**Kick-off memo: crop-spraying quadcopter, 25 L class**

Spraying contractors with small or steep fields want an electric quadcopter that travels in a pickup, is filled at the field's edge and flies again at once. We plan 240 a year.

**Given parts, both bought, lowered in from above and changed without tools**
- Tank: 25 kg of liquid, 260 N when full. Its foot is 199 mm wide and 137 mm long, narrowing to 105 mm at the front, with two spring catches and a dry-break coupling for an 18 mm neck.
- Battery pack: 121 x 246 mm in plan, 80 N, 14 cells, 51.8 V nominal, 58.8 V full, 19 Ah, with blade contacts and spring catches.

**Targets**
- Mass without tank and pack: 16.6 kg.
- Loaded hover for five minutes, with a fifth of the charge left.
- Full thrust at least 1.5 times the loaded weight, for gusts.
- Spray at least 7 L/min, metered.
- Ready to fly, it stands on a pad 2.2 m square.
- Stowed without tank and pack, it fits a load bed 1,500 x 1,200 mm. One person stows it without tools.
- It survives a fully loaded touch-down at 0.5 m/s.
- It holds its heading beside steel sheds and machinery, where a compass is unreliable.
- It lives in dust and spray chemicals and is hosed down daily.
- Works cost: 5,500 euros, without tank, pack and handset.

**Who makes it**

We are a metal and plastics shop. Nobody here lays up or cuts composites, and two fitters assemble every aircraft with hand tools.

---

**Lifting a full tank**

1. **Weight.** The target mass gives 163 + 260 + 80 = 503 N. My piece-by-piece estimate is 18.9 kg, not 16.6, so I size for 525 N, or 131 N a rotor. Arms and frame are sized for 240 N a rotor.

2. **Propellers of 860 mm, on a motor square of 1,130 mm.** I estimate 156 A in loaded hover, so 80 % of 19 Ah lasts 5.8 minutes. Ideal power rises as diameter falls: 700 mm propellers would need 1.23 times as much and last 4.8 minutes. The pad would allow 965 mm with the same 270 mm between discs, but each arm would grow by 73 mm. Mass is already over, so I stop at 860.

3. **Direct drive.** Loaded hover needs about 4.6 N m at 3,400 rpm, full throttle 7.9 N m. A bought outrunner gives 5 N m continuously and 9 N m at peak. A reducer would allow a smaller motor, but adds gears and seals in the spray. Lift passes from the shaft through a clip into a 6001 bearing; a 6802 above steadies the bell. Vanes in the bell draw air through the windings.

4. **Folding blades.** One-piece propellers turned along the folded arms would make the aircraft 493 + 696 + 430 = 1,619 mm long, which is too much. Set askew they might fit, but would stick out past the arms in transport. Each blade therefore turns on a stainless bush seated in hub and cap. The 5.5 kN pull gives 5,500 / (2 x 47.7 mm²) = 58 MPa of shear in the bush, and the M6 bolt only clamps.

**Getting 2 m into a load bed**

5. **Arms fold aft about vertical pins.** Folding down fails: the arms are 278 mm above ground and the front rotors 475 mm from their hinges. Removable arms would mean unplugging power leads and a hose on every trip. The rear pair folds 33° first, then the front pair 115° outside it.

6. **A swing bolt locks each hinge.** At a rear hinge, 240 N x 0.68 m = 163 N m. The butt face's rim is 27.5 mm from the axis, so pin and bolt share 5.9 kN. About 3 kN on an M8 is 82 MPa. A knob-shaped nut needs no tool. Disc springs press friction washers with 2.1 kN: 2,100 N x 0.3 x (7.5 + 5.5 mm) = 8 N m, which keeps a folded arm in place at rest. For the drive, that hold must be proved or a strap added.

7. **Bought carbon tubes, 40 x 36 mm.** Aluminium tubes of that size would add about 0.8 kg over the four arms, root tubes included. The worst section is the hose slot under the rear root tube: 183 N m gives about 110 MPa there, before the notch effect, which has yet to be set against the tube's strength.

**Carrying arms, tank and pack**

8. **Two decks, 56 mm apart, with arm sockets between them.** A rear arm brings 240 N x 0.821 m = 197 N m. Over 58.5 mm between the decks' middles that is 3.4 kN in each, through two 5 mm spring pins: 135 MPa on 2.5 mm plate. Carbon decks would weigh about 0.6 as much, but we would have to buy them cut. The cost aim decides for laser-cut 6061, and for moulded glass-filled blades over carbon ones.

9. **Tank ahead of centre, pack behind.** The tank's load is taken 22 mm ahead and the pack's 125 mm behind: 5.7 against 10.0 N m. Pumps and electronics, further forward, make up part of the difference. The pack's bay is 122 x 246.4 mm clear, with lead-ins on all four sides.

10. **Legs as springs.** A touch-down at 0.5 m/s brings 6.7 J, and the weight goes on pressing. Open nylon channels with thick knees give about 15 mm per kN, so each leg yields some 9 mm under 0.62 kN. The nozzle caps hang 34 mm above ground.

**Spray, current and signals**

11. **Two 5 L/min pumps, each with a flow meter.** One pump would miss 7 L/min. One feeds the front nozzles, the other the rear. Hoses run inside the arm tubes; the front ones enter beyond the hinge, the rear ones cross it.

12. **A sealed room between the decks** holds distribution board, flight controller and receiver. Foam gaskets 3.5 mm thick are squeezed to 2.5, and rubber seals surround the leads. The pack's two 35 mm² leads run as a pair, so that their fields cancel at the compass. In each arm tube the leads lie in an open coil that pays out on folding.

13. **Two positioning aerials, 568 mm apart,** on masts on the rear arms, give heading without the compass.

**How each family is made**

- Decks, walls, covers, brackets: laser-cut aluminium, bent where needed. Seats for pins and clinch parts are drilled.
- Rails, hinge halves, pod cases, hubs and caps: milled 6061, worked from few sides.
- Arm sockets and pod clamps: sawn from our own 6063 extrusions, which carry the section along their length.
- Motor bases and bells: turned 6061, bearing seats bored in one holding.
- Motor shafts, hinge pins, blade bushes: turned stainless steel; shafts and hinge pins are ground.
- Legs, masts, tank seat, room wall, blades: moulded PA6-GF30, with draft.
- Lamp lenses and capacitor covers: moulded clear polycarbonate.
- Canopy: vacuum-formed ASA, which needs only a cheap tool.
- Feet and harness seals: pressed EPDM. Gaskets and conduit plugs: die-cut.
- Drop stems and battery guides: turned and milled acetal.
- Distribution board: eight-layer FR4 with heavy copper, laid out for the motors' peak.
- Bought: stators and magnet rings, controllers, pumps, meters, nozzles, bearings, carbon tubes, electronics.

**Order of assembly and service**

1. Set posts, rails, walls, pumps, filter and flight controller on the bottom deck, then the sealed room.
2. Bond hinge seats and sockets to the root tubes; pin and screw the sockets down.
3. Close with the top deck; add tank seat, legs and side covers.
4. Build motors and pods, clamp them on the arms, draw in leads and hoses, pin the arms to their seats.
5. Lower the board through the hatch, connect the leads, close the hatch and screw on the satellite puck.
6. Fit the canopy, check the senses of rotation, fit the propellers last.

For service, the 160 x 88 mm board comes out through the 166 x 94 mm hatch, once the tank, the canopy and the satellite puck behind its nose are off.

**Check against the brief**

- Tank and pack: both drop in from above and latch, but the fit isn't shown. The seat is 200 mm wide for 199, the bay 246.4 mm for 246. That is 0.5 and 0.2 mm a side, so the tolerances must be added up and the bay widened if they need more.
- 16.6 kg: missed; estimated at 18.9 kg. Aluminium decks and glass-filled blades are part of the reason. Carbon decks would save only some 0.5 kg, so I ask the buyer: is 18.9 kg acceptable?
- Five minutes' hover: to be tested; estimate 5.8.
- Thrust 1.5 times weight: to be tested; estimate 4 x 218 / 525 = 1.66.
- 7 L/min: to be tested; the pumps are rated at 10 together, and the tips should pass 8 at 1.4 bar.
- 2.2 m pad: met, 1,990 mm each way.
- Load bed: size met, about 1,256 x 1,005 mm of 1,500 x 1,200 with blades folded. Stowing without tools: missed, because the arms fold by hand, but a knob turned by hand doesn't lock them safely for the next flight.
- Touch-down at 0.5 m/s: to be tested, also on two legs first, which brings each about 1 kN. The stress at the mounts' corners must be worked out beforehand.
- Heading beside steel: to be tested.
- Dust, spray chemicals and hosing: to be tested. Solvents can crack polycarbonate and swell EPDM; whichever fails needs another material.
- 5,500 euros: not costed; suppliers' prices and our own hours must be added up before release. Aluminium decks, moulded blades and the formed canopy serve it; four leg moulds for 240 sets work against it.
- No composite work: met only if tubes, rods and circuit boards are bought cut and drilled.
- Hand tools: not shown; shafts, bearings and clinch nuts need a hand press, to be chosen once their forces are known.

**Trade-offs and open hazards**

- Hover uses 4.6 of 5 N m, so the motors have little thermal margin. This stays open: their heat on a hot day must be worked out, and a larger motor chosen if it is too much.
- About 1 m/s is the legs' limit. I expect some 90 MPa at the knees under 1 kN, and more at the mounts' corners.
- Blade flutter is estimated near 5,500 rpm, against 4,500 at full throttle. A full pack could drive them faster, as 58.8 V x 100 rpm/V = 5,880 rpm without load, so the speed controllers are set to cap them at 4,500. A run behind a guard must still prove the blades beyond that.
- A hand-tightened lock nut preloads its bolt with less than 3 kN, so hinge play and fatigue need a test. A nut that works loose could bring the aircraft down, so an over-centre hand lever that reaches the 3 kN, with a catch, must replace the knob; its room beside arm tube and canopy is still to be checked.
- There is no stop button: the handset disarms the motors, and lifting the pack cuts all power. With a dead handset that means reaching between turning blades, so a safe stop is missed. A separate radio stop must cut the speed controllers; how to guard it against false trips in flight has to be worked out. The model below has neither this stop nor the hand lever, and motor heat, blade flutter, locks and stop all hold up its release.

design.py (build123d, millimetres) builds the pieces and their assembly, and ends with product, the parts list, where each made piece names the folder of its shop programs. Its other words: bodies: what moves as one, the first standing still; joins: how the copies of a body hold; joints: a tree, each at 0 in the pose drawn; stops: copies that meet at the end of a range; cables: drawn only; order: each copy with the way it comes from, and how far; show: about six seconds of the product at work; carries: the load of its use; yearly: how many are made in a year; spec: the ratings, loads, sizes and flows of such a product; drives: what moves each axis; tools: tool points with their payload; balances: it walks, flies, swims or balances. Part 1 of 4:

FILE: design.py
"""Crop-spraying quadcopter of the 25 L class, with its tank and battery lifted out.

The nose points to -x and the left side to -y. Each arm has a frame of its own: the origin lies where the
rotor's axis meets the tube's, and X runs outward.
"""
import math
from collections import namedtuple
from functools import cache

from build123d import *


UP, DOWN, FORE, AFT, LEFT, RIGHT = (0, 0, 1), (0, 0, -1), (-1, 0, 0), (1, 0, 0), (0, -1, 0), (0, 1, 0)
SIDES = (-1, 1)
ON, UNDER = (Align.CENTER, Align.CENTER, Align.MIN), (Align.CENTER, Align.CENTER, Align.MAX)
PITCH = {2.5: 0.45, 3: 0.5, 4: 0.7, 5: 0.8, 6: 1, 6.35: 0.706, 8: 1.25, 12: 1.75}  # 6.35 is the 1/4-36 of an SMA plug
CLEAR = {2.5: 2.9, 3: 3.4, 4: 4.5, 5: 5.5, 6: 6.6}

# A set of like holes: their mouths, the way these face, the size, the depth, and plain, reamed or tapped.
Holes = namedtuple("Holes", "spots out d depth kind blind", defaults=("plain", False))


def both(spots):
    """The spots and their twins across the centre plane."""
    return [(x, side * y, *rest) for side in SIDES for x, y, *rest in spots]


def at_height(spots, z):
    return [(x, y, z) for x, y in spots]


def polar(radius, degrees):
    return radius * math.cos(math.radians(degrees)), radius * math.sin(math.radians(degrees))


def bolt_circle(diameter, count, first=0):
    return [polar(diameter / 2, first + 360 * k / count) for k in range(count)]


def whole(half):
    """A symmetric outline from its corners on the right side."""
    return [*half, *[(x, -y, *r) for x, y, *r in reversed(half) if y]]


# ---- Layout
MOTOR_XY, ARM_Z, PROPELLER_D = 565, 278, 860
TUBE_D, TUBE_BORE = 40, 36
Arm = namedtuple("Arm", "name front side sweep reach socket fold swing turn clockwise")
FRONT_ARM = dict(front=True, sweep=125, reach=475, socket=566, fold=115, swing=65)  # the arm's fold and its lock's swing
REAR_ARM = dict(front=False, sweep=33.5, reach=680, socket=821, fold=33, swing=185)  # the arm's fold and its lock's swing
ARMS = [Arm("front left", side=-1, turn=15, clockwise=True, **FRONT_ARM), Arm("front right", side=1, turn=-26, clockwise=False, **FRONT_ARM),
        Arm("rear left", side=-1, turn=-10, clockwise=False, **REAR_ARM), Arm("rear right", side=1, turn=58, clockwise=True, **REAR_ARM)]
FRONT_ARMS, REAR_ARMS = ARMS[:2], ARMS[2:]


def pod(arm):
    """The arm's frame."""
    return Pos(-MOTOR_XY if arm.front else MOTOR_XY, arm.side * MOTOR_XY, ARM_Z) * Rot(0, 0, arm.side * arm.sweep)


def point(frame, x=0, y=0, z=0):
    return tuple((frame * Pos(x, y, z)).position)


def way(frame, direction):
    return tuple(Vector(point(frame, *direction)) - frame.position)


# ---- Centre frame
DECK, DECK_GAP = 2.5, 56
FLOOR_Z, ROOF_Z = ARM_Z - DECK_GAP / 2, ARM_Z + DECK_GAP / 2
BELLY_Z, DECK_Z = FLOOR_Z - DECK, ROOF_Z + DECK
TOP_DECK = whole([(-398, 56, 15), (-352, 127, 12), (-250, 153, 20), (-122, 153, 10), (-108, 164, 8), (0, 136, 30), (56, 136, 4), (56, 120, 4), (-6, 120, 10), (-104, 55, 10)])
BOTTOM_DECK = whole([(-398, 56, 15), (-350, 141, 10), (-250, 153, 20), (-122, 153, 10), (-108, 164, 8), (-79, 121, 6), (-52, 136, 8), (-16, 136, 3), (-16, 114, 3), (-70, 76, 10)])
SHEET, BEND_R = 2, 2
SOCKET_L, SOCKET_W, SOCKET_BORE, SOCKET_CHANNEL, SOCKET_PITCH = 72, 46, TUBE_D + 0.3, 26, (31, 36)  # arm sockets
SOCKET_RING = SOCKET_W - 0.4
SOCKET_SPOTS = both([(k * SOCKET_PITCH[0], SOCKET_PITCH[1] / 2) for k in (-1, 0, 1)])
SOCKET_THREADS = [Holes(at_height(SOCKET_SPOTS, side * DECK_GAP / 2), (0, 0, side), 4, 9, "tapped", True) for side in SIDES]
SOCKET_CLOCK = Holes([(0, 0, SOCKET_RING / 2)], UP, 4, 5, "tapped")  # a screw enters the root tube, and keeps the hinge pin upright while the glue sets
# Spring pins locate sockets and rails on the decks, and carry their shear: 1.7 kN each at full thrust, 135 MPa on the deck.
FRAME_PIN, SOCKET_PIN_SPOTS = (5, 10), [(side * SOCKET_PITCH[0] / 2, -side * SOCKET_PITCH[1] / 2) for side in SIDES]
SOCKET_PIN_HOLES = [Holes(at_height(SOCKET_PIN_SPOTS, side * DECK_GAP / 2), (0, 0, side), FRAME_PIN[0], FRAME_PIN[1] - 1, "plain", True) for side in SIDES]
SOCKETS = [pod(a) * Pos(-a.socket, 0, 0) for a in ARMS]
SOCKET_SCREWS = [point(frame, x, y)[:2] for frame in SOCKETS for x, y in SOCKET_SPOTS]
SOCKET_PINS = [point(frame, x, y)[:2] for frame in SOCKETS for x, y in SOCKET_PIN_SPOTS]
CLINCH_D = 4.2  # the hole for an M3 self-clinching nut or standoff
POST, POST_HOLE_Z = 10, (16, 40)
POST_HOLES = [Holes([(0, 0, DECK_GAP)], UP, 4, 9, "tapped", True), Holes([(0, 0, 0)], DOWN, 4, 9, "tapped", True),
              Holes([(0, POST / 2, z) for z in POST_HOLE_Z], RIGHT, 3, POST, "tapped")]
COVER_Y, COVER_X, COVER_T, COVER_POST_X = 150, (-248, -118), 1.5, (-232, -134)
WALL_H = DECK_GAP - 0.6
COVER_HOLES = Holes([(x, z - DECK_GAP / 2, COVER_T) for x in COVER_POST_X for z in POST_HOLE_Z], UP, CLEAR[3], COVER_T)
BULKHEAD_X, BULKHEAD_POST_Y, CROSS_X, TAIL_X, TAIL_T = -107, 42, 63, 186, 4
SIDE_POSTS = both([(x, COVER_Y - POST / 2) for x in COVER_POST_X])
END_POSTS = both([(BULKHEAD_X - (SHEET + POST) / 2, BULKHEAD_POST_Y), (-380, 64)])
RAIL_Y, RAIL_T, RAIL_TOP, RAIL_FOOT = 128, 8, 311, 228
BAY_Y = RAIL_Y - RAIL_T / 2
RAIL = [(-45, FLOOR_Z), (-13, FLOOR_Z, 8), (9, RAIL_FOOT, 8), (TAIL_X, RAIL_FOOT), (TAIL_X, RAIL_TOP), (65, RAIL_TOP), (60, ROOF_Z, 8), (-45, ROOF_Z)]
RAIL_POCKETS, RAIL_POCKET_DEPTH = [((104, 56, 8), (116, 265)), ((44, 22, 8), (-17, ARM_Z))], 3
RAIL_TOP_X, RAIL_BOTTOM_X, RAIL_END_Z = (-35, -3, 32), (-40, -22), (245, 295)
RAIL_TOP_PIN_X, RAIL_BOTTOM_PIN_X, TANK_SEAT_SCREW_X = 14.5, sum(RAIL_BOTTOM_X) / 2, (-19, 48)
BAY_WALL_SCREWS, CROSS_WALL_SCREWS = [(14, 262), (14, 292)], [(47, 245), (47, 288)]
GUIDE_X, GUIDE_PITCH, GUIDE_L, GUIDE_W, GUIDE_H, GUIDE_LEAD, GUIDE_LATCH, GUIDE_SEAT = 97, 42, 60, 16, 26, 4, (22, 8), 10
GUIDE_Y = 123.2  # the bay is 122 x 246.4 clear, for a pack of 121 x 246 at most; no screw's head stands in it
GUIDE_HOLES = [Holes([(side * GUIDE_PITCH / 2, 0, GUIDE_H) for side in SIDES], UP, d, depth, "plain", blind) for d, depth, blind in ((7.5, GUIDE_H - GUIDE_SEAT, True), (CLEAR[4], GUIDE_H, False))]
RAIL_SIDE_HOLES = Holes([(x, RAIL_T / 2, z) for x, z in BAY_WALL_SCREWS + CROSS_WALL_SCREWS], RIGHT, 4, RAIL_T, "tapped")
RAIL_EDGE_HOLES = [Holes([(x, 0, ROOF_Z) for x in RAIL_TOP_X] + [(GUIDE_X + side * GUIDE_PITCH / 2, 0, RAIL_TOP) for side in SIDES], UP, 4, 11.5, "tapped", True),
                   Holes([(x, 0, FLOOR_Z) for x in RAIL_BOTTOM_X], DOWN, 4, 11.5, "tapped", True), Holes([(TAIL_X, 0, z) for z in RAIL_END_Z], AFT, 4, 9.5, "tapped", True),
                   Holes([(x, 0, ROOF_Z) for x in TANK_SEAT_SCREW_X], UP, 3, 9, "tapped", True),
                   *[Holes([(x, 0, z)], out, FRAME_PIN[0], FRAME_PIN[1] - 1, "plain", True) for x, z, out in ((RAIL_TOP_PIN_X, ROOF_Z, UP), (RAIL_BOTTOM_PIN_X, FLOOR_Z, DOWN))]]

# A bent strip: the plane and the corners of its middle line, and where it starts and ends along that plane's normal.
Strip = namedtuple("Strip", "plane path start end")
WALL_Y = BAY_Y - SHEET / 2
BAY_WALL = Strip(Plane.XY, [(24, -WALL_Y), (-6, -WALL_Y), (BULKHEAD_X, -56), (BULKHEAD_X, 56), (-6, WALL_Y), (24, WALL_Y)], ARM_Z - WALL_H / 2, ARM_Z + WALL_H / 2)
# The pack's two leads run together, one over the other, so that their fields cancel at the compass: behind the tank's seat, then outside the bay wall
LEAD_D, LEAD_PITCH, LEAD_X, LEAD_CORNER = 12, 13, 50, (-49, 110)
LEAD_DROP, LEAD_LEVEL_X, LEAD_RUN_IN = 10, -24, 10  # they fall from the inlet, level out at the bay wall, and run level into their terminals
LEAD_WINDOW, LEAD_WINDOW_AT = (36, 30, 6), Vector(*BAY_WALL.path[4], ARM_Z) + Vector(*polar(-26, REAR_ARM["sweep"]))
BAY_WALL_HOLES = [Holes(both([(BULKHEAD_X + SHEET / 2, BULKHEAD_POST_Y, FLOOR_Z + z) for z in POST_HOLE_Z]), AFT, CLEAR[3], SHEET),
                  *[Holes([(x, side * (BAY_Y - SHEET), z) for x, z in BAY_WALL_SCREWS], (0, -side, 0), CLEAR[4], SHEET) for side in SIDES]]
CROSS_WALL = Strip(Plane.XY, [(38, -WALL_Y), (CROSS_X, -WALL_Y), (CROSS_X, WALL_Y), (38, WALL_Y)], RAIL_FOOT, ROOF_Z - 0.5)
TRAY_W, TRAY_Z, TRAY_SCREW_Y, TRAY_SCREW_Z = 104, 217, 43, (238, 270)
TRAY = Strip(Plane.XZ, [(CROSS_X - SHEET, 250), (CROSS_X - SHEET, TRAY_Z), (TAIL_X + TAIL_T + SHEET / 2, TRAY_Z), (TAIL_X + TAIL_T + SHEET / 2, 282)], -TRAY_W / 2, TRAY_W / 2)
TRAY_WINGS, TRAY_WINGS_Z = (164, 26, 6), 243
TRAY_HOLES = [Holes(both([(CROSS_X - 1.5 * SHEET, TRAY_SCREW_Y, TRAY_SCREW_Z[0])]), FORE, CLEAR[4], SHEET),
              Holes(both([(TAIL_X + TAIL_T + SHEET, TRAY_SCREW_Y, z) for z in TRAY_SCREW_Z]), AFT, CLEAR[4], SHEET)]
INLET_Z, INLET_STUD_Y, INLET, INLET_NUT_WELL = 294, 30, (20, 90, 30), (11, 5)
CROSS_WALL_HOLES = [Holes([(x, side * (BAY_Y - SHEET), z) for x, z in CROSS_WALL_SCREWS], (0, -side, 0), CLEAR[4], SHEET) for side in SIDES]
TRAY_STUDS, INLET_STUDS = (Holes(both([(CROSS_X + SHEET / 2, y, z)]), AFT, 4, SHEET) for y, z in ((TRAY_SCREW_Y, TRAY_SCREW_Z[0]), (INLET_STUD_Y, INLET_Z)))
# The tank's seat: a rim that locates and carries the tank, and a skirt that keeps it off the leads and takes its catches
TANK_X, TANK_Y, TANK_R, TANK_SEAT_T, TANK_LEAD_IN, SKIRT_T, SKIRT_X, SKIRT_Z, TANK_LATCH_AT = 34, 100, 22, 4, 3, 2.6, -31, 260, (-4, 301)
PACK_X = CROSS_X + SHEET / 2
TANK_SEAT = whole([(TANK_X, TANK_Y, TANK_R), (-36, TANK_Y, 10), (-98, 59), (-98, 72, 3), (-46, 107, 8), (-46, 134, 6), (PACK_X - 2, 134, 2), (PACK_X - 2, BAY_Y - 2), (PACK_X, BAY_Y - 2),
                   (PACK_X, INLET[1] / 2 + 5), (TANK_X + 5, INLET[1] / 2 + 5, 3)])
HORN_Y, HORN_T, HORN_L, HORN_TOP = (107, 119), 3.2, 14, 337  # horns lead the pack aft, before it can touch the inlet's blades
TANK_SEAT_SCREWS, TANK_SEAT_SINK = both([(x, RAIL_Y) for x in TANK_SEAT_SCREW_X]), 2
TANK_SEAT_RIB = (85, 66)  # middle and length of the ribs that stand on the cross wall
TAIL_LEAD_Y, CLIP = -20, (10, 6)  # the tail lamp's lead is clipped to the outside of the tray
TAIL_TOP, TAIL_LEAD_IN, TAIL_LAMP, TAIL_LAMP_Z, TAIL_LAMP_SCREW_Y = 314, 3, (9, 98, 28), 299, 57
TAIL_EDGE = [(164, RAIL_FOOT, 5), (152, 262, 20), (134, 303, 20), (134, TAIL_TOP, 5)]  # it backs the whole width of each rear leg
REAR_LEG_SCREWS = [(88, 301), (91, 272), (101, 240)]
REAR_LEG_INSERTS = [(145, 260), (154, 237)]  # screwed from the front
TAIL_FACE = TAIL_X + TAIL_T
TAIL_HOLES = [Holes(both([(TAIL_FACE, RAIL_Y, z) for z in RAIL_END_Z]), AFT, CLEAR[4], TAIL_T), Holes(both([(TAIL_FACE, y, z) for y, z in REAR_LEG_INSERTS]), AFT, CLEAR[5], TAIL_T)]
TAIL_THREADS = [Holes(both([(TAIL_FACE, y, z) for y, z in REAR_LEG_SCREWS + [(TRAY_SCREW_Y, z) for z in TRAY_SCREW_Z]]), AFT, 4, TAIL_T, "tapped"),
                Holes(both([(TAIL_FACE, TAIL_LAMP_SCREW_Y, TAIL_LAMP_Z)]), AFT, 3, TAIL_T, "tapped")]

# ---- Landing gear. Rows of a right leg: height, x of its closed and of its open face, y of its two sides, and its wall, measured level.
FOOT_X, FOOT_Y, FOOT_H, FOOT_SOLE, ANKLE = (-332, 314), 231, 21, 6, (22, 28)
FOOT_TOE, FOOT_NOSE, FOOT_W, ROD_D, ROD_Z, ROD_SEAT = 16, 36, 40, 8, 10, 18
LEG_WALL, LEG_TOP, LEG_EDGE, LEG_CORNER, LEG_DRAFT, LEG_RIB, LEG_TILT = 3.2, 4.5, 6, 2.5, 1.8, 3, 1


def ankle(x, way_in):
    return [(z, x - way_in * ANKLE[0] / 2, x + way_in * ANKLE[0] / 2, FOOT_Y - ANKLE[1] / 2, FOOT_Y + ANKLE[1] / 2, LEG_WALL) for z in (FOOT_H + 2, FOOT_SOLE - 2)]


def row_at(rows, z):
    """The row of a leg at any height."""
    above, below = next(pair for pair in zip(rows, rows[1:]) if pair[1][0] <= z)
    return [a + (b - a) * (above[0] - z) / (above[0] - below[0]) for a, b in zip(above, below)]


def blended(rows, reaches, knee):
    """The rows, with their kinks rounded over these reaches above and below; the knee keeps its point."""
    smooth = []
    for row, reach in zip(rows, reaches):
        high, low = row_at(rows, row[0] + reach), row_at(rows, row[0] - reach)
        for t in (0, 0.25, 0.5, 0.75, 1) if reach else (0,):
            z, closed, *rest = [(1 - t) ** 2 * a + 2 * t * (1 - t) * b + t * t * c for a, b, c in zip(high, row, low)]
            smooth.append((z, row_at(rows, z)[1] if row[0] == knee else closed, *rest))
    return smooth


# A leg is an open channel with a thick knee and no ribs below its mount: it is the gear's spring, and gives about 15 mm under 1 kN.
FRONT_KNEE, REAR_KNEE = 158, 73
FRONT_LEG = blended([(BELLY_Z + 2, -349, -267, 92, 138, 4), (BELLY_Z - 14, -349, -267, 92, 138, 5.2), (208, -345, -284, 118, 164, 5.6), (FRONT_KNEE, -390, -352, 160, 200, 5.6), *ankle(FOOT_X[0], 1)],
                    (0, 5, 16, 22, 0, 0), FRONT_KNEE)
REAR_LEG = blended([(TAIL_TOP + 2, 203, TAIL_FACE, 96, 131, 3.6), (265, 228, TAIL_FACE, 101, 151, 4), (205, 267, TAIL_FACE, 122, 176, 4), (REAR_KNEE, 355, 325, 192, 228, 5.4), *ankle(FOOT_X[1], -1)],
                   (0, 0, 0, 18, 0, 0), REAR_KNEE)
HEEL = 6  # width and height of the boss for the foot's screw
LEG_FLANGE, LEG_FLANGE_T = [(80, 309, 4), (83, 268), (94, 231, 4), (118, 231), (103, 265), (99, 309)], 5
LIMITER, LEG_INSERT, LEG_BOSS_D = (4.2, 6.6, 9, 1), (5, 6, 10), 13  # bore, outside, flange and its thickness; thread, outside and length
LEG_PLATE, LEG_PLATE_AT, LEG_PLATE_T, COLUMN = (46, 30, 4), (-316, 115), 4, (40, 30, 2)
LEG_PLATE_THREADS = Holes(both([(side * 15, 10, LEG_PLATE_T / 2) for side in SIDES]), UP, 4, LEG_PLATE_T, "tapped")
FRONT_LEG_SCREWS = [(LEG_PLATE_AT[0] + x, LEG_PLATE_AT[1] + y) for x, y, z in LEG_PLATE_THREADS.spots]
FOOT_RECESS = (7, 3)

# ---- Canopy. Rows: x, half width, height of the belt line, tuck above it, height of the shoulder, half width of the spine's foot and top, height of the crest.
CANOPY = [(-200, 150, 372, 2, 402, 98, 85, 464), (-238, 150, 370, 2, 402, 97, 84, 457), (-276, 147, 364, 4, 399, 95, 82, 448), (-314, 141, 350, 8, 389, 90, 77, 431),
          (-351, 132, 330, 12, 373, 83, 71, 409), (-386, 120, 304, 15, 350, 75, 63, 383), (-417, 105, 277, 15, 325, 66, 55, 354), (-444, 88, 252, 13, 297, 55, 45, 322),
          (-465, 70, 232, 10, 269, 44, 35, 290), (-481, 52, 216, 7, 241, 32, 25, 257), (-493, 33, 204, 4, 215, 20, 15, 225)]
CANOPY_WALL, CANOPY_SKIRT, CANOPY_DRAFT = 2, 190, 3
CANOPY_BACK, CANOPY_PEAK, CANOPY_CHIN, CANOPY_SILL = -212, -273, 237, DECK_Z + 2.5
CANOPY_HEM = [(CANOPY_BACK + 20, CANOPY_SILL), (-326, CANOPY_SILL, 20), (-378, 262, 60), (-450, CANOPY_CHIN), (-510, CANOPY_CHIN)]
CANOPY_NOTCH, CANOPY_NOTCH_Z = [(CANOPY_PEAK, 102, 12), (-236, 140, 15), (-226, 170)], 388
CANOPY_SCREW_Z, GROMMET_D, GROMMET_LIP, EYELET = DECK_Z + 11, 6.5, 1.5, (3.1, 4, 7, 0.4)
CANOPY_MOUNTS = [(-221, 149, 91), (-346, 132, 105.5)]  # x, y and the way that the wall faces
BRACKET_W, BRACKET_FOOT = 12, 12
BRACKET_FACE = -CANOPY_WALL / 2 - GROMMET_LIP
CANOPY_BRACKET = Strip(Plane.XZ, [(-20, SHEET / 2), (BRACKET_FACE - SHEET / 2, SHEET / 2), (BRACKET_FACE - SHEET / 2, 17)], -BRACKET_W / 2, BRACKET_W / 2)
BRACKET_HOLE = Holes([(-BRACKET_FOOT - 2, 0, SHEET)], UP, CLEAR[3], SHEET)
BRACKET_NUT = Holes([(BRACKET_FACE - SHEET, 0, CANOPY_SCREW_Z - DECK_Z)], FORE, CLINCH_D, SHEET)
BRACKETS = [Pos(x, side * y, DECK_Z) * Rot(0, 0, side * facing) for side in SIDES for x, y, facing in CANOPY_MOUNTS]
PUCK_X, PUCK_D, PUCK_H, PUCK_POST_D, PUCK_POST_H, PUCK_STUD = -305, 74, 19, 10, 62, 8

# ---- Arm hinge, about the middle of its butt faces, with the pin toward +Y and the lock toward -Y
HINGE_D, HINGE_FLAT, HINGE_BORE, HINGE_MOUTH_R, HINGE_R, SEAT_T, KNUCKLE_T = 55, 21, 29, 4, 3, 18, 14
SPIGOT_D, SPIGOT_L, RIVET_IN = TUBE_BORE - 0.1, 40, 16
PIN_Y, PIN_D, EYE_R, FORK_IN, FORK_OUT, TONGUE, BUSH_D, BUSH_L, BUSH_PROUD, BUSH_FIT = 34, 8, 10, 11, 21, 20, 10, 10, 0.5, 0.03
# Two disc springs pull the pin's shoulder down with 2.1 kN, on the tongue between two washers. Their friction, 8 N m, keeps an arm wherever it is put: 12 N at a rear pod.
JOURNAL_D, PIN_PLAY, PIN_SLOT, PIN_THREAD, PIN_TIP = 12, 0.04, (1.5, 2), 6, -34
FRICTION_WASHER, LOWER_WASHER_T, UPPER_WASHER_T = (BUSH_D + 0.1, 2 * EYE_R), FORK_IN - TONGUE / 2, 0.8
DISC_SPRING, DISC_SPRINGS, NUT_WASHER = (8.2, 18, 1, 0.25), 2, (6.4, 12, 1.6)  # bore, outside, thickness, and the cone's height as fitted, of 0.5 when free
PIN_SHOULDER, SPRING_END = TONGUE / 2 + UPPER_WASHER_T, -FORK_OUT - DISC_SPRINGS * DISC_SPRING[2] - DISC_SPRING[3]
# The fold ends on a dowel, which beds in a half-round notch over the tongue's whole height: 50 MPa under a push of 100 N at a rear pod.
STOP_D, STOP_R, STOP_L, DOWEL_FIT, FORK_END = 5, 14, 40, 0.03, PIN_Y + 17
# The lock screw is a swing bolt along the arm. Its nut draws the butt faces shut against the pin, which takes up all play; the bolt carries 3 kN, in tension only.
LOCK_X, LOCK_Y, LOCK_D, LOCK_L, LOCK_EYE = -10, -35, 8, 45, (18, 9)
LOCK_LUG, LOCK_PLAY, BUTT_RELIEF, BUTT_RELIEF_Y = 12, 0.4, 0.5, -12
# The nut's nose sits in a well, so the bolt can't swing out until the nut is three and a half turns back.
KNOB, KNOB_NOSE, LOCK_WELL, LOCK_TURNS = (20, 13), (13.8, 2), (14, 1.5), 3.5 * 360


def stop_spot(fold):
    """Where the tongue's notch lies once the arm has folded so far."""
    x, y = polar(STOP_R, 90 + fold)
    return x, PIN_Y + y


def rivet_holes(x):
    return [Holes([(x, 0, side * SPIGOT_D / 2)], (0, 0, side), 4, 5, "tapped") for side in SIDES]


SEAT_EYES = [Holes([(0, PIN_Y, FORK_OUT)], UP, JOURNAL_D, 2 * FORK_OUT, "reamed"),
             Holes([(*stop_spot(arm["fold"]), FORK_OUT) for arm in (FRONT_ARM, REAR_ARM)], UP, STOP_D - DOWEL_FIT, 2 * FORK_OUT, "reamed")]
KNUCKLE_EYES = [Holes([(0, PIN_Y, TONGUE / 2)], UP, BUSH_D, TONGUE, "reamed")]
LOCK_PIN_HOLE = Holes([(LOCK_X, LOCK_Y, LOCK_LUG)], UP, LOCK_D - DOWEL_FIT, 2 * LOCK_LUG, "reamed")
LOCK_NUT_WELL = Holes([(KNUCKLE_T, LOCK_Y, 0)], AFT, *LOCK_WELL, "plain", True)
SEAT_RIVET_X, KNUCKLE_RIVET_X = -SEAT_T - RIVET_IN, KNUCKLE_T + RIVET_IN
STUB_PAST, HOSE_SLOT = 3, (26, 10.5)
# A corrugated conduit guards the leads across the hinge. A rubber plug holds it in the seat, and it slides in the knuckle.
CONDUIT_D, CONDUIT_X, CONDUIT_Z, CONDUIT_PLUG_X, CONDUIT_PLUG_T, CONDUIT_PLUG_BITE, HOSE_D, HOSE_Z = 14, (-40, 90), 4, -24, 6, 1, 8, -8.5
HOSE_OUT_X, FRONT_HOSE_IN, REAR_HOSE_IN = -78, 75, -81  # the first from the rotor, the others from the hinge
TWIST_R, TWIST_TURNS, TWIST_MARGIN = 12.5, 3, 120  # the harness lies in an open coil, which pays out as the arm folds

# ---- Pod
COLLAR_D, COLLAR_BORE, COLLAR_L, SLIT = 47, TUBE_D + 0.1, 92, 3
LID_Z, CASE_Z, MOTOR_Z, CASE_W, CASE_WALL, CASE_TOP = 20.5, 24.5, 43, 60, 2.5, 3.5
CASE_X = (-80, COLLAR_L / 2)
CASE = whole([(CASE_X[0], CASE_W / 2, 4), (CASE_X[1] - 9, CASE_W / 2, 4), (CASE_X[1], CASE_W / 2 - 9, 4)])
LID_SCREWS, LID_BOSS_R, POCKET_R = both([(x, 26.5) for x in (-75, -16, 32)]), 3.4, 3.2
LUG_W, LUG_Z, LUG_X, KEEL_Z = 23, -33, (-38, 21), -24
PINCH_X, PINCH_Z, STEM_SCREWS = (-30, 0), -27.5, both([(-14.5, 6.5), (14.5, 6.5)])
TIE_SLOT, TIE_SLOT_X, CLOCK_X, DRAIN_X, LAMP_SCREW_X = (13, 4), (-22, 25), -7, 10, 41
WINDOW, WINDOW_X = (17, 22, 4), 26.5
ESC, ESC_X, ESC_PLATE, ESC_BOARD, ESC_SCREWS = (112, 44), -18, 2, 4, both([(-52, 19), (8, 19)])
POD_CLAMP_HOLES = [Holes(at_height(LID_SCREWS, CASE_Z), UP, CLEAR[3], CASE_Z - LID_Z), Holes(at_height(ESC_SCREWS, CASE_Z), UP, 3, CASE_Z - LID_Z, "tapped")]
STEM_THREADS = Holes(at_height(STEM_SCREWS, LUG_Z), DOWN, 3, 8, "tapped", True)
PINCH_HOLES = [Holes([(x, -LUG_W / 2, PINCH_Z) for x in PINCH_X], LEFT, CLEAR[4], LUG_W / 2), Holes([(x, LUG_W / 2, PINCH_Z) for x in PINCH_X], RIGHT, 4, LUG_W / 2, "tapped")]
COLLAR_HOLES = {side: Holes([(x, side * COLLAR_D / 2, 0) for x in (DRAIN_X, LAMP_SCREW_X)], (0, side, 0), CLEAR[3], 5) for side in SIDES}
CLOCK_THREADS = {side: Holes([(CLOCK_X, side * COLLAR_D / 2, 0)], (0, side, 0), 3, 5, "tapped") for side in SIDES}  # set screws enter the tube's wall, and keep the rotor's axis upright
MOTOR_SCREWS, MOTOR_PILOT, PHASE_X, PHASE_SLOT = bolt_circle(46, 4, 45), 36, -40, (24, 9, 3)
PHASE_PINS, PHASE_PIN = both([(PHASE_X, 7)]) + [(PHASE_X, 0)], (4, 6.5)  # the stator's plug meets the controller's sockets as the case is shut
CAP_X, CAP_WINDOW, DOME, DOME_WALL, DOME_FLANGE, DOME_SCREWS = -66.5, (15, 32, 4), (22, 39, 7, 11), 1.6, (25, 55, 5), both([(-63, 23.5)])
CASE_TOP_HOLES = [Holes(at_height(MOTOR_SCREWS, MOTOR_Z), UP, CLEAR[4], CASE_TOP), Holes(at_height(DOME_SCREWS, MOTOR_Z), UP, 2.5, CASE_TOP, "tapped")]
CASE_LID_THREADS = Holes(at_height(LID_SCREWS, CASE_Z), DOWN, 3, 9, "tapped", True)

# ---- Arm lamp, along Z from the collar's end
LAMP_D, LAMP_PLUG, LAMP_FLANGE, LAMP_STEP, LAMP_WELL, LAMP_WIRE = 44, (39.7, 9), 3, (39.8, 8), (20, 5), 10
TUBE_END = COLLAR_L / 2 - LAMP_PLUG[1]  # the arm's tube stops on the lamp's plug
LAMP_SEAL, LAMP_SEAL_Z, LAMP_GROOVE = (37, 1.5), 5.5, (37.6, 2)
LAMP_BUNG, LAMP_BUNG_Z, SEALING_WASHER = (2.5, 21.8, 4), -6, (2.7, 6, 0.5)
LAMP_BOARD_D, BOARD_T, LAMP_SCREWS = 37, 1.6, bolt_circle(28, 3, 60)
LENS_TOP, LENS_WALL, LENS_BOSS, LENS_HOOD = 17, 2, 6, (36, 22, 13)
LAMP_THREADS = [Holes(at_height(LAMP_SCREWS, LAMP_STEP[1]), UP, 2.5, 8, "tapped", True),
                *[Holes([(0, side * LAMP_PLUG[0] / 2, LAMP_SCREW_X - COLLAR_L / 2)], (0, side, 0), 3, 5.5, "tapped", True) for side in SIDES]]

# ---- Motor, from its mounting face
MOTOR_D, RING_BORE, RING_Z, MAGNETS, MAGNET = 104, 100.4, (6, 33), 42, (2.2, 6, 18)
STATOR_D, STATOR_BORE, STATOR_Z, SLOTS = 95, 62, (11, 27), 36
BASE_D, BASE_T, BASE_PILOT, BASE_LEDGE, BASE_BOSS, BASE_TOP, BASE_WELL = 94, 5, 2, 67, 33, 33, (56, 14)
# Air comes in, and spray drains out, by a channel under the flange to each vent.
VENT_ANGLES, VENT_CIRCLE, VENT_D, AIR_CHANNEL = (-90, 0, 90), 46, 8, (36, 14, 4, 3.5)
BASE_VENTS = Holes([(*polar(VENT_CIRCLE / 2, angle), BASE_WELL[1]) for angle in VENT_ANGLES], UP, VENT_D, BASE_WELL[1])
BASE_THREADS = Holes(at_height(MOTOR_SCREWS, BASE_WELL[1]), UP, 4, BASE_WELL[1], "tapped")
LOWER_BEARING, LOWER_Z, UPPER_BEARING, UPPER_Z = (12, 17.1, 28, 8), 1, (15, 17.9, 24, 5), 26.5  # 6001 and 6802: bore, inner ring, outside, width
UPPER_SEAT = UPPER_BEARING[2] - 0.01  # M7
SPACER_BORE, SPACER_OUTSIDE, SPACER_COLLAR = UPPER_BEARING[0] + 0.1, 17, (24, 3)  # the collar centres the spacer until the shaft is in
CIRCLIP_GROOVE, CIRCLIP_T = (29.4, 1.3), 1.2  # DIN 472 for a bore of 28
BELL_TOP, BELL_SPIGOT, BELL_BORE, BELL_WEB, BELL_BOSS = 42, 3, 96, 3.5, (42, 8)
VENTS, VENT_Z, VENT_H, VENT_CUTTER, VENT_DEPTH = 12, 34.5, 3.5, 22, 7.5
VANES, VANE_W, VANE_R = 4, 8, 4.5  # the bell is a fan: it draws air up through the stator and throws it out of the vents
HUB_SCREWS, SHAFT_HEAD = bolt_circle(31, 4, 45), (20, 5)  # propeller face: 4 x M4 on a circle of 31, spigot 20
BELL_THREADS = Holes(at_height(HUB_SCREWS, BELL_TOP), UP, 4, BELL_BOSS[1], "tapped")
SHAFT_GROOVE, SHAFT_CLIP_T, SHAFT_TIP = (11.5, 1.1), 1, -1.8  # DIN 471 for a shaft of 12

# ---- Propeller, from the bell's top
PIVOT_X, HUB_W, HUB_END_R, HUB_T, HUB_BLOCK, HUB_CAP_T, NUT_SLOT = 37, 40, 13, 11.5, 31, 4, (10.2, 7.3)
ROOT_R, ROOT_T, ROOT_L, THRUST_WASHER, BLADE_BUSH = 21, 12, 14, (10.2, 26, 0.5), (6.2, 10)
ROOT_SLEEVE = (BLADE_BUSH[1], 16, ROOT_T)  # moulded into the blade's eye
# The root is fluted along its pull, to keep its walls thin: a loop round the eye, and flutes (y, start) that run out in the neck
FLUTE_W, FLUTE_LOOP, ROOT_WEB = 2, 14.4, (3, 3.6, 4.8, 9)
FLUTES = [(FLUTE_LOOP, 0), (8.8, 6), (2.9, 11)]
BUSH_SEAT = 2.5  # the bush stands in hub and cap and carries the blade's pull, which the bolt's thread would not bear
BUSH_SHORT = 0.2  # the bush ends short of the floor of the cap's seat, so the bolt clamps root and washers flat and sets the blade's friction
ROOT_Z = HUB_T + THRUST_WASHER[2] + ROOT_T / 2
HUB_TOP = HUB_T + ROOT_T + 2 * THRUST_WASHER[2]
PIVOTS = [(side * PIVOT_X, 0) for side in SIDES]
BOLT_RELIEFS = Holes(at_height(bolt_circle(2 * PIVOT_X, VANES), BELL_TOP), UP, 7, 3.2, "plain", True)  # in the bell, for the tips of the blade bolts whichever way the hub goes on
HUB_HOLES = [Holes(at_height(HUB_SCREWS, HUB_TOP), UP, CLEAR[4], HUB_TOP), Holes(at_height(PIVOTS, HUB_T), UP, 6.1, HUB_T)]
HUB_CAP_HOLES = [Holes(at_height(HUB_SCREWS, HUB_CAP_T), UP, CLEAR[4], HUB_CAP_T), Holes(at_height(PIVOTS, HUB_CAP_T), UP, 6.1, HUB_CAP_T), Holes([(0, 0, HUB_CAP_T)], UP, 12, HUB_CAP_T)]
HUB_SEATS, HUB_CAP_SEATS = (Holes(at_height(PIVOTS, z), out, BLADE_BUSH[1], BUSH_SEAT, "plain", True) for z, out in ((HUB_T, UP), (0, DOWN)))
BLADE_L, BLADE_CAMBER, EDGE_CROWN = PROPELLER_D / 2 - PIVOT_X, 0.025, 0.125
ROOT_FLAT = ROOT_R - EDGE_CROWN * ROOT_T
BLADE_STATIONS = [(0, 0), (0.04, 0.52), (0.12, 0.88), (0.26, 1), (0.5, 0.76), (0.78, 0.33), (1, 0)]  # shares of the chord and of the thickness
# Rows of an anticlockwise blade: distance from the pivot, y of the leading and the trailing edge, their heights, thickness at the crest and at the edges.
# The sections are sized for moist glass-filled nylon: they twist less than 1 degree, and flutter is estimated near 5500 rpm.
BLADE = [(ROOT_L, ROOT_FLAT, -ROOT_FLAT, 0, 0, ROOT_T, ROOT_T), (30, 19.5, -20, 1, -0.5, 9.4, 6.1), (52, 20, -28, 4, -4.5, 6.4, 4.8), (80, 21, -41, 8, -12.5, 6.2, 2), (110, 23, -52, 7, -18.5, 6.2, 0.9),
         (155, 23, -51, 3, -17.5, 6.2, 0.9), (210, 21, -44, -1, -14.5, 6.2, 0.9), (270, 19, -36, -3, -12, 5.4, 0.9), (330, 16, -28, -4.5, -10.5, 4, 0.9), (375, 13, -22, -5.5, -10, 2.8, 0.9),
         (BLADE_L, 8, -18, -6, -9.2, 2, 0.9)]

# ---- Drop stem and nozzle, in the arm's frame
STEM_PLATE, STEM_PLATE_T = (44, 26, 5), 4
STEM_Z = LUG_Z - STEM_PLATE_T
STEM_FLANGE, STEM_CONE, STEM_SLEEVE, STEM_D, STEM_END, STEM_BORE, STEM_GROOVE_Z = (40, -46), -56, (22, -95), 16, -137, 10, -130
STEM_SEAT, STEM_FLATS, STEM_SLOT, STEM_SLOT_Z = 5, 23, (36, 9), -101
STEM_HOLES = Holes(at_height(STEM_SCREWS, STEM_Z), UP, CLEAR[3], STEM_SEAT)
NOZZLE_TOP, VALVE_Z, BALL_Z, FORK_Z, NOZZLE_SPLAY, NOZZLE_REACH, WATERWAY = -122, -157, -191, -206, 44, 27, 4
UNION_AT, UNION_LEAN = (-45, 0, -56), 38

# ---- Masts on the rear arms. Rows: height from the tube's axis, length, width, corner radius.
MAST_X, MAST_WALL, MAST_SCREW_Y, MAST_SEAT = -509, 2.5, 25.5, 6
MAST_TOP = [(0.5, 37, 63, 9), (12, 36, 61, 10), (24, 35.5, 51, 13), (36, 34.5, 40, 15), (55, 33, 33, 16)]
MAST_BOTTOM = [(-0.5, 37, 63, 9), (-10, 36, 61, 10), (-22, 34, 51, 13), (-34, 29, 36, 13), (-46, 16, 16, 7.5)]
MAST_LEAD_Z, SMA_D, SMA_FLATS, SMA_OUT, SMA_IN, SMA_NUT_T, SMA_WELL_D, SMA_SEAT, SMA_BOSS = -28, 6.35, 8, 7, 8, 1.6, 11.5, 4, (15, 6.5)  # an SMA bulkhead jack in each tip
MAST_LEAD_HOLE = Holes([(-18, 0, MAST_LEAD_Z)], FORE, 9, 8)

# ---- Pumps and plumbing
PUMP_X, PUMP_GAP, PUMP_SCREW_Y, PUMP_SCREW_Z, PUMP_FOOT, PUMP_AXIS = -188, 24, 32, (128, 180, 218), 7, 32
PUMP_WEB = PUMP_GAP / 2 + SHEET
PUMP_BRACKET = Strip(Plane.XZ, [(PUMP_WEB + 22, BELLY_Z - SHEET / 2), (PUMP_WEB - SHEET / 2, BELLY_Z - SHEET / 2), (PUMP_WEB - SHEET / 2, 118)], -40, 40)
PUMP_HANGERS = both([(PUMP_WEB + 13, 33)])
PUMP_BRACKET_HOLES = [Holes(at_height(PUMP_HANGERS, BELLY_Z), UP, CLEAR[4], SHEET), Holes(both([(PUMP_WEB, PUMP_SCREW_Y, z) for z in PUMP_SCREW_Z]), AFT, CLEAR[4], SHEET)]
PUMPS = [Pos(PUMP_X, 0, 0) * Rot(0, 0, turn) for turn in (180, 0)]
PUMP_Z, PUMP_INLET_Z, PUMP_LEAD_Z, PUMP_BELL, PUMP_D = 138, 152, 196, (208, 240), 52
METER, METER_Z, PIPE_X, PIPE_Z, PIPE_Y, PIPE_D, PIPE_GRIP, ELBOW_TOP, SPACER_D = (48, 52, 33), 102, 27, 116, (16, 94), 8, 10, 138, 9
PORT_PLAY, COLLET_BITE, COLLET_L = 0.1, 0.09, 1.5  # push-fit ports, and the collet in their mouths
SUCTION_D, SUCTION_PORT, PUMP_PORT_Y, FILTER_PORT_Y = 12, (18, 12), 42, 30
SPACER_THREADS = [Holes([(0, 0, side * PUMP_GAP / 2)], (0, 0, side), 4, 9, "tapped") for side in SIDES]
SPACER_CROSS_THREAD = Holes([(0, SPACER_D / 2, 0)], RIGHT, 3, SPACER_D, "tapped")
PUMP_COVER, PUMP_COVER_Z = (PUMP_GAP - 0.6, 122, 3), 180
PUMP_COVER_HOLES = Holes([(0, z - PUMP_COVER_Z, COVER_T) for z in PUMP_SCREW_Z], UP, CLEAR[3], COVER_T)
FILTER_X, FILTER_SCREW_Y, FILTER_PORT_Z, COUPLING_D = -89, 21, 226, 18

# ---- Electronics, in a sealed room between the decks
BOARD_X, BOARD, POWER_BOARD_T, STANDOFF_H = -207, (160, 88, 5), 3.5, 10
BOARD_Z = BELLY_Z + STANDOFF_H
BOARD_TOP = BOARD_Z + POWER_BOARD_T
BOARD_SCREWS = both([(-281, 38), (-228, 38), (-133, 38)])
MOTOR_SOCKETS = [(-212 if a.front else -182, a.side * 24) for a in ARMS]
BATTERY_TERMINALS, PUMP_SOCKETS, CONTROL_SOCKETS = [(-160, -24), (-146, 10)], both([(-258, 22)]), both([(-276, 14)])
XT120, XT30, JST, TERMINAL, PLUG_GRIP = (26, 13, 18), (15, 5.5, 12), (17.5, 6, 8), (15, 18, 19), 10
XT120_PINS, XT30_PINS, TERMINAL_HOLE, TERMINAL_PINS = (16, 6), ((-5, 0), 1.5), 2.5, [(x, y) for x in (-4, 0, 4) for y in (-4, 0, 4)]
CONTROLLER_X, CONTROLLER, PAD_T, RECEIVER = -346, (72, 52, 20), 4, (46, 28, 13)
CONTROLLER_TOP = FLOOR_Z + PAD_T + CONTROLLER[2]
PUMP_LEAD_HOLES, COAX_HOLES, PUCK_LEAD_HOLE, LEAD_HOLE_D, SMALL_LEAD_HOLE_D = both([(-260, 68)]), both([(-176, 134)]), (PUCK_X - 3, -36), 12, 7
MOTOR_LEAD_D, BUS_LEAD_D, COAX_D, PUMP_LEAD_D, METER_LEAD_D, LAMP_LEAD_D, PUCK_LEAD_D = 5.5, 3, 2.8, 4.5, 2.5, 3, 4
# Foam gaskets, 3.5 thick, are squeezed to 2.5 under and over the room's wall and under the hatch cover.
GASKET_T, GASKET_W, GASKET_GAP, ROOM_WALL, ROOM_RIM, ROOM_Y, ROOM_FRONT, WALL_DRAFT = 3.5, 4.5, 2.5, 2, (5, 2), 49.5, -386.5, 0.6
FACET = Vector(LEAD_CORNER) + Vector(polar(-97, REAR_ARM["sweep"]))  # where the pack's leads come in
ROOM = whole([(ROOM_FRONT, ROOM_Y, 8), (-162, ROOM_Y, 4), (-150, 66, 4), *[(*tuple(FACET + Vector(polar(run, REAR_ARM["sweep"] + 90)))[:2], 4) for run in (14, -15)]])
ROOM_FEET, ROOM_FOOT, ROOM_PEG_D, ROOM_VENT = both([(-360, 56), (-172, 56)]), 7, 4, (5, 12.7, 0.5)
# Rubber plates are threaded on the leads before their plugs, and bonded into the wall: windows, and holes (x, z, lead) about their middles.
SEAL_FLANGE, SEAL_DEPTH, SEAL_BITE = (2, 1.5), 3, 0.3
HARNESS_WINDOW, HARNESS_X, HARNESS_Z, COAX_X, COAX_PITCH, METER_LEAD_X = (104, 17, 6), -220, BOARD_TOP + XT120[2] + PLUG_GRIP / 2, -197, 9, -265
HARNESS_HOLES = [(x - HARNESS_X, z, d) for x, z, d in [
    *[(plug_x + k * XT120_PINS[0] / 2, 0, MOTOR_LEAD_D if k else BUS_LEAD_D) for plug_x, y in MOTOR_SOCKETS[::2] for k in (-1, 0, 1)],
    *[(COAX_X, side * COAX_PITCH / 2, COAX_D) for side in SIDES], (PUMP_SOCKETS[0][0], 0, PUMP_LEAD_D), (METER_LEAD_X, 0, METER_LEAD_D)]]
TAIL_HOLE_D, BATTERY_HOLE_D, BATTERY_HOLE_PITCH, GROMMET_BITE = 6, 15, 20, 0.6
HATCH, HATCH_COVER, HATCH_COVER_X, HATCH_SCREWS = (166, 94, 6), (188, 121, 8), -205, [*both([(x, 56) for x in (-291, BOARD_X, -123)]), (-115.5, 0)]
HATCH_Z = DECK_Z + GASKET_GAP

DECK_SCREWS = SIDE_POSTS + END_POSTS
HANGER_SCREWS = [point(p, x, y)[:2] for p in PUMPS for x, y in PUMP_HANGERS]
TOP_DECK_HOLES = [Holes(at_height(SOCKET_SCREWS + DECK_SCREWS + both([(x, RAIL_Y) for x in RAIL_TOP_X] + FRONT_LEG_SCREWS) + [(PUCK_X, 0)], DECK_Z), UP, CLEAR[4], DECK),
                  Holes(at_height(TANK_SEAT_SCREWS, DECK_Z), UP, CLEAR[3], DECK), Holes([(*PUCK_LEAD_HOLE, DECK_Z)], UP, SMALL_LEAD_HOLE_D, DECK)]
TOP_DECK_NUTS = Holes(at_height([point(b, BRACKET_HOLE.spots[0][0])[:2] for b in BRACKETS], ROOF_Z), DOWN, CLINCH_D, DECK)
HATCH_STANDOFFS = Holes(at_height(HATCH_SCREWS, ROOF_Z), DOWN, CLINCH_D, DECK)
TOP_DECK_PINS = Holes(at_height(SOCKET_PINS + both([(RAIL_TOP_PIN_X, RAIL_Y)]), DECK_Z), UP, FRAME_PIN[0], DECK)
BOTTOM_DECK_HOLES = [Holes(at_height(SOCKET_SCREWS + DECK_SCREWS + HANGER_SCREWS + both([(x, RAIL_Y) for x in RAIL_BOTTOM_X] + FRONT_LEG_SCREWS + [(FILTER_X, FILTER_SCREW_Y)]), FLOOR_Z), UP, CLEAR[4], DECK),
                     Holes(at_height(PUMP_LEAD_HOLES + COAX_HOLES, FLOOR_Z), UP, LEAD_HOLE_D, DECK), Holes([(FILTER_X, 0, FLOOR_Z)], UP, COUPLING_D + 1, DECK),
                     Holes(at_height(ROOM_FEET, FLOOR_Z), UP, ROOM_PEG_D + 0.5, DECK)]
BOTTOM_DECK_PINS = Holes(at_height(SOCKET_PINS + both([(RAIL_BOTTOM_PIN_X, RAIL_Y)]), BELLY_Z), DOWN, FRAME_PIN[0], DECK)
STANDOFF_HOLES = Holes(at_height(BOARD_SCREWS, FLOOR_Z), UP, CLINCH_D, DECK)


# ======== Sketches and features that many pieces use

def outline(corners, plane=Plane.XY):
    """A closed sketch through corners (x, y) or (x, y, radius)."""
    turning = sum(a[0] * b[1] - b[0] * a[1] for a, b in zip(corners, [*corners[1:], corners[0]]))
    with BuildSketch(plane) as sketch:
        Polygon(*[c[:2] for c in corners][::1 if turning > 0 else -1], align=None)
        for x, y, *radius in corners:
            if radius:
                fillet(sketch.vertices().sort_by_distance((x, y, 0))[0], radius[0])
    return sketch.sketch


def rounded(size, at=(0, 0), plane=Plane.XY):
    with BuildSketch(plane) as sketch, Locations(at):
        RectangleRounded(*size[:3])
    return sketch.sketch


def slots(size, spots, plane=Plane.XY, turn=0):
    with BuildSketch(plane) as sketch, Locations(*spots):
        SlotOverall(*size, rotation=turn)
    return sketch.sketch


def lathe(profile):
    """A half section from (diameter, z)."""
    return outline([(d / 2, z, *radius) for d, z, *radius in profile], Plane.XZ)


def level(z):
    return Plane.XY.offset(z)


def rod(start, direction, d, length, mode=Mode.ADD):
    with Locations(Plane(start, z_dir=direction)):
        Cylinder(d / 2, length, align=ON, mode=mode)


def block(centre, size, mode=Mode.ADD):
    """A box that stands on the point."""
    with Locations(centre):
        Box(*size, align=ON, mode=mode)


def core_depth(holes):
    """How deep the tap drill goes."""
    return holes.depth + 3 * PITCH[holes.d]


def core_size(d):
    return round(d - PITCH[d] + 0.001, 2 if d <= 3 else 1)


def drill(*sets):
    for holes in sets:
        with Locations(*[Plane(spot, z_dir=holes.out) for spot in holes.spots]):
            Cylinder(holes.d / 2, holes.depth, align=UNDER, mode=Mode.SUBTRACT)
            if holes.blind and holes.kind == "tapped":
                Cylinder(core_size(holes.d) / 2, core_depth(holes), align=UNDER, mode=Mode.SUBTRACT)


def strip_section(strip):
    """The edge of a bent strip: its middle line thickened, with the bend radius inside each corner."""
    path = [Vector(p) for p in strip.path]
    normals = [Vector(UP).cross(b - a).normalized() for a, b in zip(path, path[1:])]
    faces = {side: [] for side in SIDES}
    for p, before, after in zip(path, [normals[0], *normals], [*normals, normals[-1]]):
        mitre, turn = (before + after) / (1 + before.dot(after)), before.cross(after).Z
        for side in SIDES:
            q = p + mitre * side * SHEET / 2
            faces[side].append((q.X, q.Y, BEND_R + SHEET * (turn * side < 0)) if abs(turn) > 1e-6 else (q.X, q.Y))
    return outline(faces[-1] + faces[1][::-1], strip.plane.offset(strip.start))


# ======== Centre frame

def make_top_deck():
    with BuildPart() as deck:
        extrude(outline(TOP_DECK, level(ROOF_Z)), DECK)
        extrude(rounded(HATCH, (BOARD_X, 0), level(ROOF_Z)), DECK, mode=Mode.SUBTRACT)
        drill(*TOP_DECK_HOLES, TOP_DECK_NUTS, HATCH_STANDOFFS, TOP_DECK_PINS)
    return deck.part


def make_hatch_cover():  # the board and its plugs come out through the hatch
    with BuildPart() as cover:
        extrude(rounded(HATCH_COVER, (HATCH_COVER_X, 0), level(HATCH_Z)), SHEET)
        drill(Holes(at_height(HATCH_SCREWS, HATCH_Z + SHEET), UP, CLEAR[3], SHEET))
    return cover.part


def make_hatch_gasket():
    length, width, radius = HATCH
    with BuildPart() as gasket:
        extrude(rounded((length + 2 * GASKET_W, width + 2 * GASKET_W, radius + GASKET_W)), GASKET_T)
        extrude(rounded(HATCH), GASKET_T, mode=Mode.SUBTRACT)
    return gasket.part


def make_bottom_deck():
    with BuildPart() as deck:
        extrude(outline(BOTTOM_DECK, level(BELLY_Z)), DECK)
        drill(*BOTTOM_DECK_HOLES, STANDOFF_HOLES, BOTTOM_DECK_PINS)
    return deck.part


def make_rail():
    with BuildPart() as rail:
        extrude(outline(RAIL, Plane.XZ), RAIL_T / 2, both=True)
        for side in SIDES:
            for size, at in RAIL_POCKETS:
                extrude(rounded(size, at, Plane.XZ.offset(side * RAIL_T / 2)), -side * RAIL_POCKET_DEPTH, mode=Mode.SUBTRACT)
        drill(RAIL_SIDE_HOLES, *RAIL_EDGE_HOLES)
    return rail.part


def make_deck_post():
    with BuildPart() as post:
        Box(POST, POST, DECK_GAP, align=ON)
        drill(*POST_HOLES)
    return post.part

def socket_section():
    """The extrusion: a ring between two webs that reach from deck to deck."""
    with BuildSketch(Plane.YZ) as sketch:
        Rectangle(SOCKET_W, DECK_GAP)
        Rectangle(SOCKET_CHANNEL, DECK_GAP, mode=Mode.SUBTRACT)
        Circle(SOCKET_RING / 2)
        fillet([v for v in sketch.vertices() if abs(v.Y) < DECK_GAP / 2 - 1], 1.5)
        Circle(SOCKET_BORE / 2, mode=Mode.SUBTRACT)
    return sketch.sketch


def make_arm_socket():
    """Turns the arm's 200 N m into a push in one deck and a pull in the other."""
    with BuildPart() as part:
        extrude(socket_section(), SOCKET_L / 2, both=True)
        drill(*SOCKET_THREADS, SOCKET_CLOCK, *SOCKET_PIN_HOLES)
    return part.part


def make_leg_column():
    """Stands between the decks over a front leg, whose bolts run down inside it."""
    length, width, wall = COLUMN
    with BuildPart() as column:
        Box(length, width, DECK_GAP, align=ON)
        Box(length - 2 * wall, width - 2 * wall, DECK_GAP, align=ON, mode=Mode.SUBTRACT)
    return column.part


def make_side_cover():
    with BuildPart() as cover:
        extrude(rounded((COVER_X[1] - COVER_X[0], WALL_H, 3), (sum(COVER_X) / 2, 0)), COVER_T)
        drill(COVER_HOLES)
    return cover.part


def lead_windows():
    """The planes of the windows for the pack's leads, on the right, and for the tail lamp's."""
    x, y, z = LEAD_WINDOW_AT
    return [Plane((x, side * y, z), x_dir=(*polar(1, side * REAR_ARM["sweep"]), 0), z_dir=(*polar(1, side * REAR_ARM["sweep"] - 90), 0)) for side in SIDES]


def make_bay_wall():
    with BuildPart() as wall:
        extrude(strip_section(BAY_WALL), BAY_WALL.end - BAY_WALL.start)
        for plane in lead_windows():
            extrude(rounded(LEAD_WINDOW, plane=plane), SHEET, both=True, mode=Mode.SUBTRACT)
        drill(*BAY_WALL_HOLES)
    return wall.part


def make_cross_wall():
    with BuildPart() as wall:
        extrude(strip_section(CROSS_WALL), CROSS_WALL.end - CROSS_WALL.start)
        drill(*CROSS_WALL_HOLES, TRAY_STUDS, INLET_STUDS)
    return wall.part


def make_battery_tray():
    with BuildPart() as tray:
        extrude(strip_section(TRAY), TRAY_W)
        extrude(rounded(TRAY_WINGS, (0, TRAY_WINGS_Z), Plane.YZ.offset(TAIL_FACE)), SHEET)
        drill(*TRAY_HOLES)
    return tray.part


def tail_blank():
    with BuildPart() as plate:
        extrude(outline([(side * y, z, r) for side in SIDES for y, z, r in TAIL_EDGE[::side]], Plane.YZ.offset(TAIL_X)), TAIL_T)
        drill(*TAIL_HOLES, *TAIL_THREADS)
    return plate.part


def make_tail_plate():
    with BuildPart() as plate:
        add(tail_blank())
        lead_in = [(TAIL_X, TAIL_TOP), (TAIL_X, TAIL_TOP - TAIL_LEAD_IN), (TAIL_X + TAIL_LEAD_IN, TAIL_TOP)]  # for the pack
        extrude(outline(lead_in, Plane.XZ), TAIL_EDGE[0][0], both=True, mode=Mode.SUBTRACT)
    return plate.part


def make_battery_guide():
    """Leads the pack into its bay; the pack's spring catch snaps into the window."""
    with BuildPart() as guide:
        with Locations((0, GUIDE_Y - RAIL_Y + GUIDE_W / 2)):
            Box(GUIDE_L, GUIDE_W, GUIDE_H, align=ON)
        chamfer(guide.edges().filter_by(Axis.X).group_by(Axis.Z)[-1].sort_by(Axis.Y)[0], GUIDE_LEAD)
        extrude(slots(GUIDE_LATCH, [(0, GUIDE_H / 2)], Plane.XZ), GUIDE_W, both=True, mode=Mode.SUBTRACT)
        drill(*GUIDE_HOLES)
    return guide.part


def make_tank_seat():
    top = DECK_Z + TANK_SEAT_T
    skirt = whole([(TANK_X, TANK_Y, TANK_R), (SKIRT_X, TANK_Y), (SKIRT_X, TANK_Y + SKIRT_T), (TANK_X + SKIRT_T, TANK_Y + SKIRT_T, TANK_R + SKIRT_T)])
    opening = outline(whole([*TANK_SEAT[:3], (BULKHEAD_X, TANK_SEAT[2][1] - 6)]), level(top - TANK_LEAD_IN))
    with BuildPart() as seat:
        extrude(outline(TANK_SEAT, level(DECK_Z)), TANK_SEAT_T, taper=WALL_DRAFT)
        extrude(opening, TANK_LEAD_IN, taper=-45, mode=Mode.SUBTRACT)
        extrude(outline(skirt, level(DECK_Z)), DECK_Z - SKIRT_Z, DOWN, taper=WALL_DRAFT)
        for x, y in both([(CROSS_X, TANK_SEAT_RIB[0])]):
            block((x, y, CROSS_WALL.end), (SHEET, TANK_SEAT_RIB[1], DECK_Z - CROSS_WALL.end))
        extrude(slots(GUIDE_LATCH, [TANK_LATCH_AT], Plane.XZ), BAY_Y, both=True, mode=Mode.SUBTRACT)
        for x, y in both([(PACK_X - 0.1 - HORN_L, y) for y in HORN_Y]):
            loft([rounded((HORN_L, HORN_T, 0.5), (x + HORN_L / 2, y), level(top)), rounded((2, HORN_T - 0.8, 0.5), (x + 1.5, y), level(HORN_TOP))])
        drill(Holes(at_height(TANK_SEAT_SCREWS, top), UP, 6.5, TANK_SEAT_SINK), Holes(at_height(TANK_SEAT_SCREWS, top), UP, CLEAR[3], TANK_SEAT_T),
              Holes(both([(x, RAIL_Y, top) for x in RAIL_TOP_X]), UP, 8.5, TANK_SEAT_T))
    return seat.part


# ======== The electronics' sealed room

def room_plan(grow, z):
    """What lies within the wall's middle line, grown by so much."""
    return Face(outline(ROOM, level(z)).wire().offset_2d(grow))


def harness_windows():
    """The planes of the two long windows, on the wall's outer face."""
    return [Plane((HARNESS_X, side * (ROOM_Y + ROOM_WALL / 2), HARNESS_Z), x_dir=AFT, z_dir=(0, side, 0)) for side in SIDES]


def facets():
    """The slanted faces where the tail lamp's lead comes in, on the left, and the pack's leads."""
    return [Plane((FACET.X, side * FACET.Y, ARM_Z), x_dir=(*polar(1, side * REAR_ARM["sweep"] + 90), 0), z_dir=(*polar(1, side * REAR_ARM["sweep"]), 0)).offset(ROOM_WALL / 2) for side in SIDES]


ROOM_LOW, ROOM_HIGH = FLOOR_Z + GASKET_GAP, ROOF_Z - GASKET_GAP
TAIL_LEAD_HOLE, BATTERY_LEAD_HOLES = (Holes([tuple(plane.offset(1).origin + (0, 0, z)) for z in heights], tuple(plane.z_dir), d, ROOM_WALL + 2)
                                      for plane, d, heights in zip(facets(), (TAIL_HOLE_D, BATTERY_HOLE_D), ([0], [side * BATTERY_HOLE_PITCH / 2 for side in SIDES])))
ROOM_HOLES = [TAIL_LEAD_HOLE, BATTERY_LEAD_HOLES, Holes([(ROOM_FRONT - ROOM_WALL, 0, ARM_Z)], FORE, ROOM_VENT[0], ROOM_WALL + 2)]


@cache
def room_moulding():
    """A cup's wall, with a rim turned out below and one turned in above. Its feet set the squeeze of both gaskets, and their pegs locate it."""
    (width, rim), high = ROOM_RIM, ROOM_HIGH - ROOM_LOW
    lean = high / 2 * math.tan(math.radians(WALL_DRAFT))
    with BuildPart() as wall:
        extrude(room_plan(lean + ROOM_WALL / 2, ROOM_LOW), high, UP, taper=WALL_DRAFT)
        extrude(room_plan(width / 2, ROOM_LOW), rim, UP)
        for x, y in ROOM_FEET:
            rod((x, y, FLOOR_Z), UP, ROOM_FOOT, GASKET_GAP + rim)
            rod((x, y, FLOOR_Z), DOWN, ROOM_PEG_D, DECK - 0.3)
            block((x, (y + math.copysign(ROOM_Y, y)) / 2, ROOM_LOW), (ROOM_FOOT - 1, abs(y) - ROOM_Y, rim))
        extrude(room_plan(lean - ROOM_WALL / 2, ROOM_LOW), high - rim, UP, taper=WALL_DRAFT, mode=Mode.SUBTRACT)
        extrude(room_plan(-width / 2, ROOM_LOW), high, UP, mode=Mode.SUBTRACT)
        for plane in harness_windows():
            extrude(rounded(HARNESS_WINDOW, plane=plane.offset(1)), -ROOM_WALL - 2, mode=Mode.SUBTRACT)
    return wall.part


def make_room_wall():
    with BuildPart() as wall:
        add(room_moulding())
        drill(*ROOM_HOLES)
    return wall.part
